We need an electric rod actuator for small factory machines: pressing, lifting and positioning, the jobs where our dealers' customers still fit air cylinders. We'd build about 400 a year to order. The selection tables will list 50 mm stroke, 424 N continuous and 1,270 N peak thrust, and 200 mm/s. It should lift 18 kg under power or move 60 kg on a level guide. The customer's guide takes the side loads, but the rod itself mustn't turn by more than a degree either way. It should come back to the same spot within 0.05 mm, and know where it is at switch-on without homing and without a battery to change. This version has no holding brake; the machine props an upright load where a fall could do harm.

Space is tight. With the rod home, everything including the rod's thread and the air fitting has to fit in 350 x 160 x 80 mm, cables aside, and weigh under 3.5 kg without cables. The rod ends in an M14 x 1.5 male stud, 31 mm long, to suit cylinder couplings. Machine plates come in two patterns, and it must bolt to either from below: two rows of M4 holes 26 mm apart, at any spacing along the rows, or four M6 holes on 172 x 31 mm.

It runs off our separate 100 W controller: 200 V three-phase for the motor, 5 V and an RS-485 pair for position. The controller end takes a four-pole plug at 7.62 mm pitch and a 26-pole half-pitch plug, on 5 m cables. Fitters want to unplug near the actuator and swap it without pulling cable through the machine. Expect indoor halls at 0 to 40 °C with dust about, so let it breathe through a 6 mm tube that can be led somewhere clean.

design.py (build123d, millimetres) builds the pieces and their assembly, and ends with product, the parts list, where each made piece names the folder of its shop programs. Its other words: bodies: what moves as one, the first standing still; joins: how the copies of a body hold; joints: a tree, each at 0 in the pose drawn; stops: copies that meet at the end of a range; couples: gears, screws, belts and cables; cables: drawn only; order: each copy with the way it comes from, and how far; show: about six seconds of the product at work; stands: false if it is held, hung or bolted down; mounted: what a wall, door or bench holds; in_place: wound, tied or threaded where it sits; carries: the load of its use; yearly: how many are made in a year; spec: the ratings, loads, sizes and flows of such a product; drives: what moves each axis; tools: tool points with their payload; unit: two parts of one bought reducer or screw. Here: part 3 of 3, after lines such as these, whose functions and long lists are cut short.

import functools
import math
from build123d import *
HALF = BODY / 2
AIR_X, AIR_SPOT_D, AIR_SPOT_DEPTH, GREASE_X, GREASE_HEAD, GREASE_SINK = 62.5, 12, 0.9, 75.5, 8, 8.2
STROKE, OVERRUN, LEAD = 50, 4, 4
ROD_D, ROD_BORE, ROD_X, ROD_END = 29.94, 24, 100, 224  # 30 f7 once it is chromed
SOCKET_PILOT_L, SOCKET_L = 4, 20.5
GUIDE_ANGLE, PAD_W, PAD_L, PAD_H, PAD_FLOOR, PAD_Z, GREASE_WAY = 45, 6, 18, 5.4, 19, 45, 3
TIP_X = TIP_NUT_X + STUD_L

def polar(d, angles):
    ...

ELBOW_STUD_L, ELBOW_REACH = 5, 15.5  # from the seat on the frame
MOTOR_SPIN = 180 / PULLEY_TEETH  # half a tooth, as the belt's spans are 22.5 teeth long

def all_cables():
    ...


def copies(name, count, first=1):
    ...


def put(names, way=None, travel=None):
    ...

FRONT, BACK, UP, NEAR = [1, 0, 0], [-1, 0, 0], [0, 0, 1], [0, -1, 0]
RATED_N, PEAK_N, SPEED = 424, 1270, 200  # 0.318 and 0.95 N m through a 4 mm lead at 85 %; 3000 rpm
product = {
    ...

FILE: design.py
    # Supply, from the separate controller, which holds the fuses and the overload trip and whose emergency stop cuts the drive:
    #   motor rail: 200 V three-phase, 1.1 A rated, 3.3 A peak. Motor plug, 5 m cable (4 x 0.75 mm2), inline socket and plug, near lead, relay socket and plug, three phase wires, stator.
    #   earth: the motor cable's fourth core ends on a screw of its own in the motor housing. Serrated washers bite through the anodising there, under the bond screw (base)
    #     and under the box screws (lid); these screws sit in the housing's bare threads, and the bare clamp's screw in the base's. The encoder cable's shield ends on the bond screw.
    #   encoder rail: 5 V, 0.1 A, and one RS-485 pair. Encoder plug, 5 m shielded cable, signal inline plug and socket, far lead, signal relay plug and socket, four wires
    #     in a sleeved way of their own, header on the encoder board.
    "cables": all_cables(),
    "order": [
        put("Rear block-1"),
        *[put([f"Thrust bearing outer ring-{k}", f"Thrust bearing inner ring-{k}"], BACK, 25) for k in (2, 1)],
        put("Bearing retainer-1", BACK, 10), put("Bearing seal-1", BACK, 10), put(copies("Retainer screw", 4), BACK, 15), put("Rear bumper-1", FRONT, 10), put("Dowel-1", FRONT, 10), put("Dowel-3", BACK, 10),
        {"group": "screw and rod", "steps": [
            put(["Screw shaft-1", "Ball nut-1"]), put("Shoulder ring-1", BACK, 65), put("Nut carrier-1", FRONT, 150), put(copies("Nut screw", 4), BACK, 20),
            *[put(f"Guide pad-{k + 1}", [0, y, z], 8) for k, (y, z) in enumerate(polar(2, [GUIDE_ANGLE + 90 * k for k in range(4)]))],
            put("Screw tip bush-1", FRONT, 15), put("E-clip-1", NEAR, 15), put("Rod-1", FRONT, 95)]},  # rod, tip adapter and nuts are screwed on along these ways
        put("@screw and rod", FRONT, 75), put("Bearing spacer-1", BACK, 45), put("Locknut-1", BACK, 35),
        put("Frame-1", FRONT, 205), put(copies("Rear tie screw", 4), BACK, 35), put(copies("Square nut", 2), FRONT, 120), put(copies("Square nut", 2, 3), FRONT, 120),
        {"group": "front", "steps": [put("Front block-1"), put("Rod bush-1", FRONT, 30), put("Front bumper-1", BACK, 10), put("Dowel-2", BACK, 15)]},
        put("@front", FRONT, 75), put(copies("Spring washer", 4), FRONT, 10), put(copies("Front tie screw", 4), FRONT, 55),
        {"group": "collar", "steps": [put("Collar-1"), put("Wiper-1", FRONT, 10)]},  # the wiper is folded into its groove
        put("@collar", FRONT, 30), put(copies("Collar screw", 4), FRONT, 20), put("Tip adapter-1", FRONT, 20), put("Tip nut-1", FRONT, 35),
        put("Motor bracket-1", BACK, 40), put(copies("Bracket screw", 4), BACK, 25), put(copies("Dowel", 2, 4), BACK, 10),
        {"group": "screw pulley", "steps": [put("Screw pulley-1"), put("Pulley flange-1", FRONT, 5), put("Pulley flange-2", BACK, 12)]},
        put("@screw pulley", BACK, 25), put("Set screw-1", [0, 1, 0], 10), put("Set screw-2", UP, 10),
        {"group": "motor unit", "steps": [
            put("Motor housing-1"), put("Front liner-1", BACK, 20), put("Stator-1", FRONT, 60), put("Rear liner-1", FRONT, 25),
            {"group": "rear shield", "steps": [put("Rear shield-1"), put(copies("Wheel axle", 2), FRONT, 10), put("Shield sleeve-1", FRONT, 20)]},
            put("@rear shield", FRONT, 15), put(copies("Shield screw", 4), FRONT, 15), put(["Housing sleeve-1", "Shield sleeve-2"], UP, 20),
            {"group": "rotor", "steps": [
                put("Motor shaft-1"), put("Rotor-1", FRONT, 65), put(["Drive bearing inner ring-1", "Drive bearing outer ring-1"], BACK, 45),
                put(["Tail bearing inner ring-1", "Tail bearing outer ring-1"], FRONT, 20)]},
            put("@rotor", BACK, 85), put("Wave washer-1", BACK, 40), put("Front shield-1", BACK, 45), put(copies("Front shield screw", 4), BACK, 12),
            put("Encoder pinion-1", FRONT, 10), put("Pinion screw-1", [0, *polar(2, [MOTOR_SPIN + 90])[0]], 6), put("Shaft magnet-1", FRONT, 5),
            put(["Large encoder wheel-1", "Small encoder wheel-1"], FRONT, 12), put(copies("Wheel magnet", 2), FRONT, 5), put("Gear cage-1", FRONT, 12),
            {"group": "board", "steps": [put("Encoder board-1"), put(copies("Angle sensor", 3), BACK, 5), put("Line driver-1", FRONT, 5), put(["Encoder header-1", "Encoder header plug-1"], FRONT, 5)]},
            put("@board", FRONT, 10), put(copies("Board screw", 3), FRONT, 20), put("Encoder cover-1", FRONT, 25), put(copies("Encoder cover screw", 4), FRONT, 40),
            put("Earth washer-1", UP, 5), put("Earth terminal-1", UP, 5), put("Earth screw-1", UP, 10), put("Box base-1", UP, 10),
            put("Earth washer-2", UP, 5), put("Earth terminal-2", UP, 5), put("Bond screw-1", UP, 15), put("Cable clamp-1", UP, 10), put("Clamp screw-1", UP, 15),
            put(["Relay socket-1", "Relay plug-1"], UP, 12), put(["Signal relay socket-1", "Signal relay plug-1"], UP, 12),
            put("Grommet-1", UP, 12), put("Box lid-1", UP, 15), put(copies("Earth washer", 4, 3), UP, 10), put(copies("Box screw", 4), UP, 25),
            {"group": "motor pulley", "steps": [put("Motor pulley-1"), put("Pulley flange-3", FRONT, 5), put("Pulley flange-4", BACK, 12)]},
            put("@motor pulley", BACK, 25), *[put(f"Set screw-{k}", [0, y, z], 10) for k, (y, z) in zip((3, 4), polar(2, (MOTOR_SPIN, MOTOR_SPIN + 90)))]]},
        put("@motor unit", FRONT, 40), put(copies("Motor washer", 4), BACK, 10), put(copies("Motor screw", 4), BACK, 25),
        {"put": ["Belt-1"], "in_place": "wound"},  # it is endless: with the motor slid in it is seated on one pulley, then passed over the other's flange; the motor screws are tightened at 100 N of pull
        put("Pulley cover-1", BACK, 30), put(copies("Cover screw", 3), BACK, 40),
        put(["Elbow stud-1", "Elbow body-1", "Elbow ring-1"], NEAR, 10), put("Grease plug-1", UP, 10),
        put(["Inline socket-1", "Inline plug-1"], UP, 20), put(["Signal inline socket-1", "Signal inline plug-1"], UP, 20), put(["Motor plug-1", "Encoder plug-1"], UP, 20),
    ],
    "show": [{"move": {"stroke": 40}, "seconds": 1.2}, {"move": {"stroke": STROKE}, "seconds": 1.2, "steady": True}, {"move": {"stroke": 0}, "seconds": 1.4},
             {"move": {"stroke": STROKE / 2}, "seconds": 1.1}, {"move": {"stroke": 0}, "seconds": 1.1}],
    "spec": {
        "grams": 2700,
        "volts": 200, "watts": 100,
        "mates": [["Tip adapter-1", "M14x1.5"]],
        # The rod breathes through the elbow; wiper and bearing seal keep the screw and its bearings from the room's dust and the belt's
        "flows": [{"of": "air", "bar": 0.02, "in": [AIR_X - 18, AIR_SPOT_DEPTH - HALF - ELBOW_REACH, HALF], "out": [ROD_END - SOCKET_L - 5, 0, HALF], "bore": 2.5}],
        "loads": [{"on": "Tip adapter-1", "newtons": PEAK_N, "way": BACK, "at": [TIP_X, 0, HALF]}],
    },
}
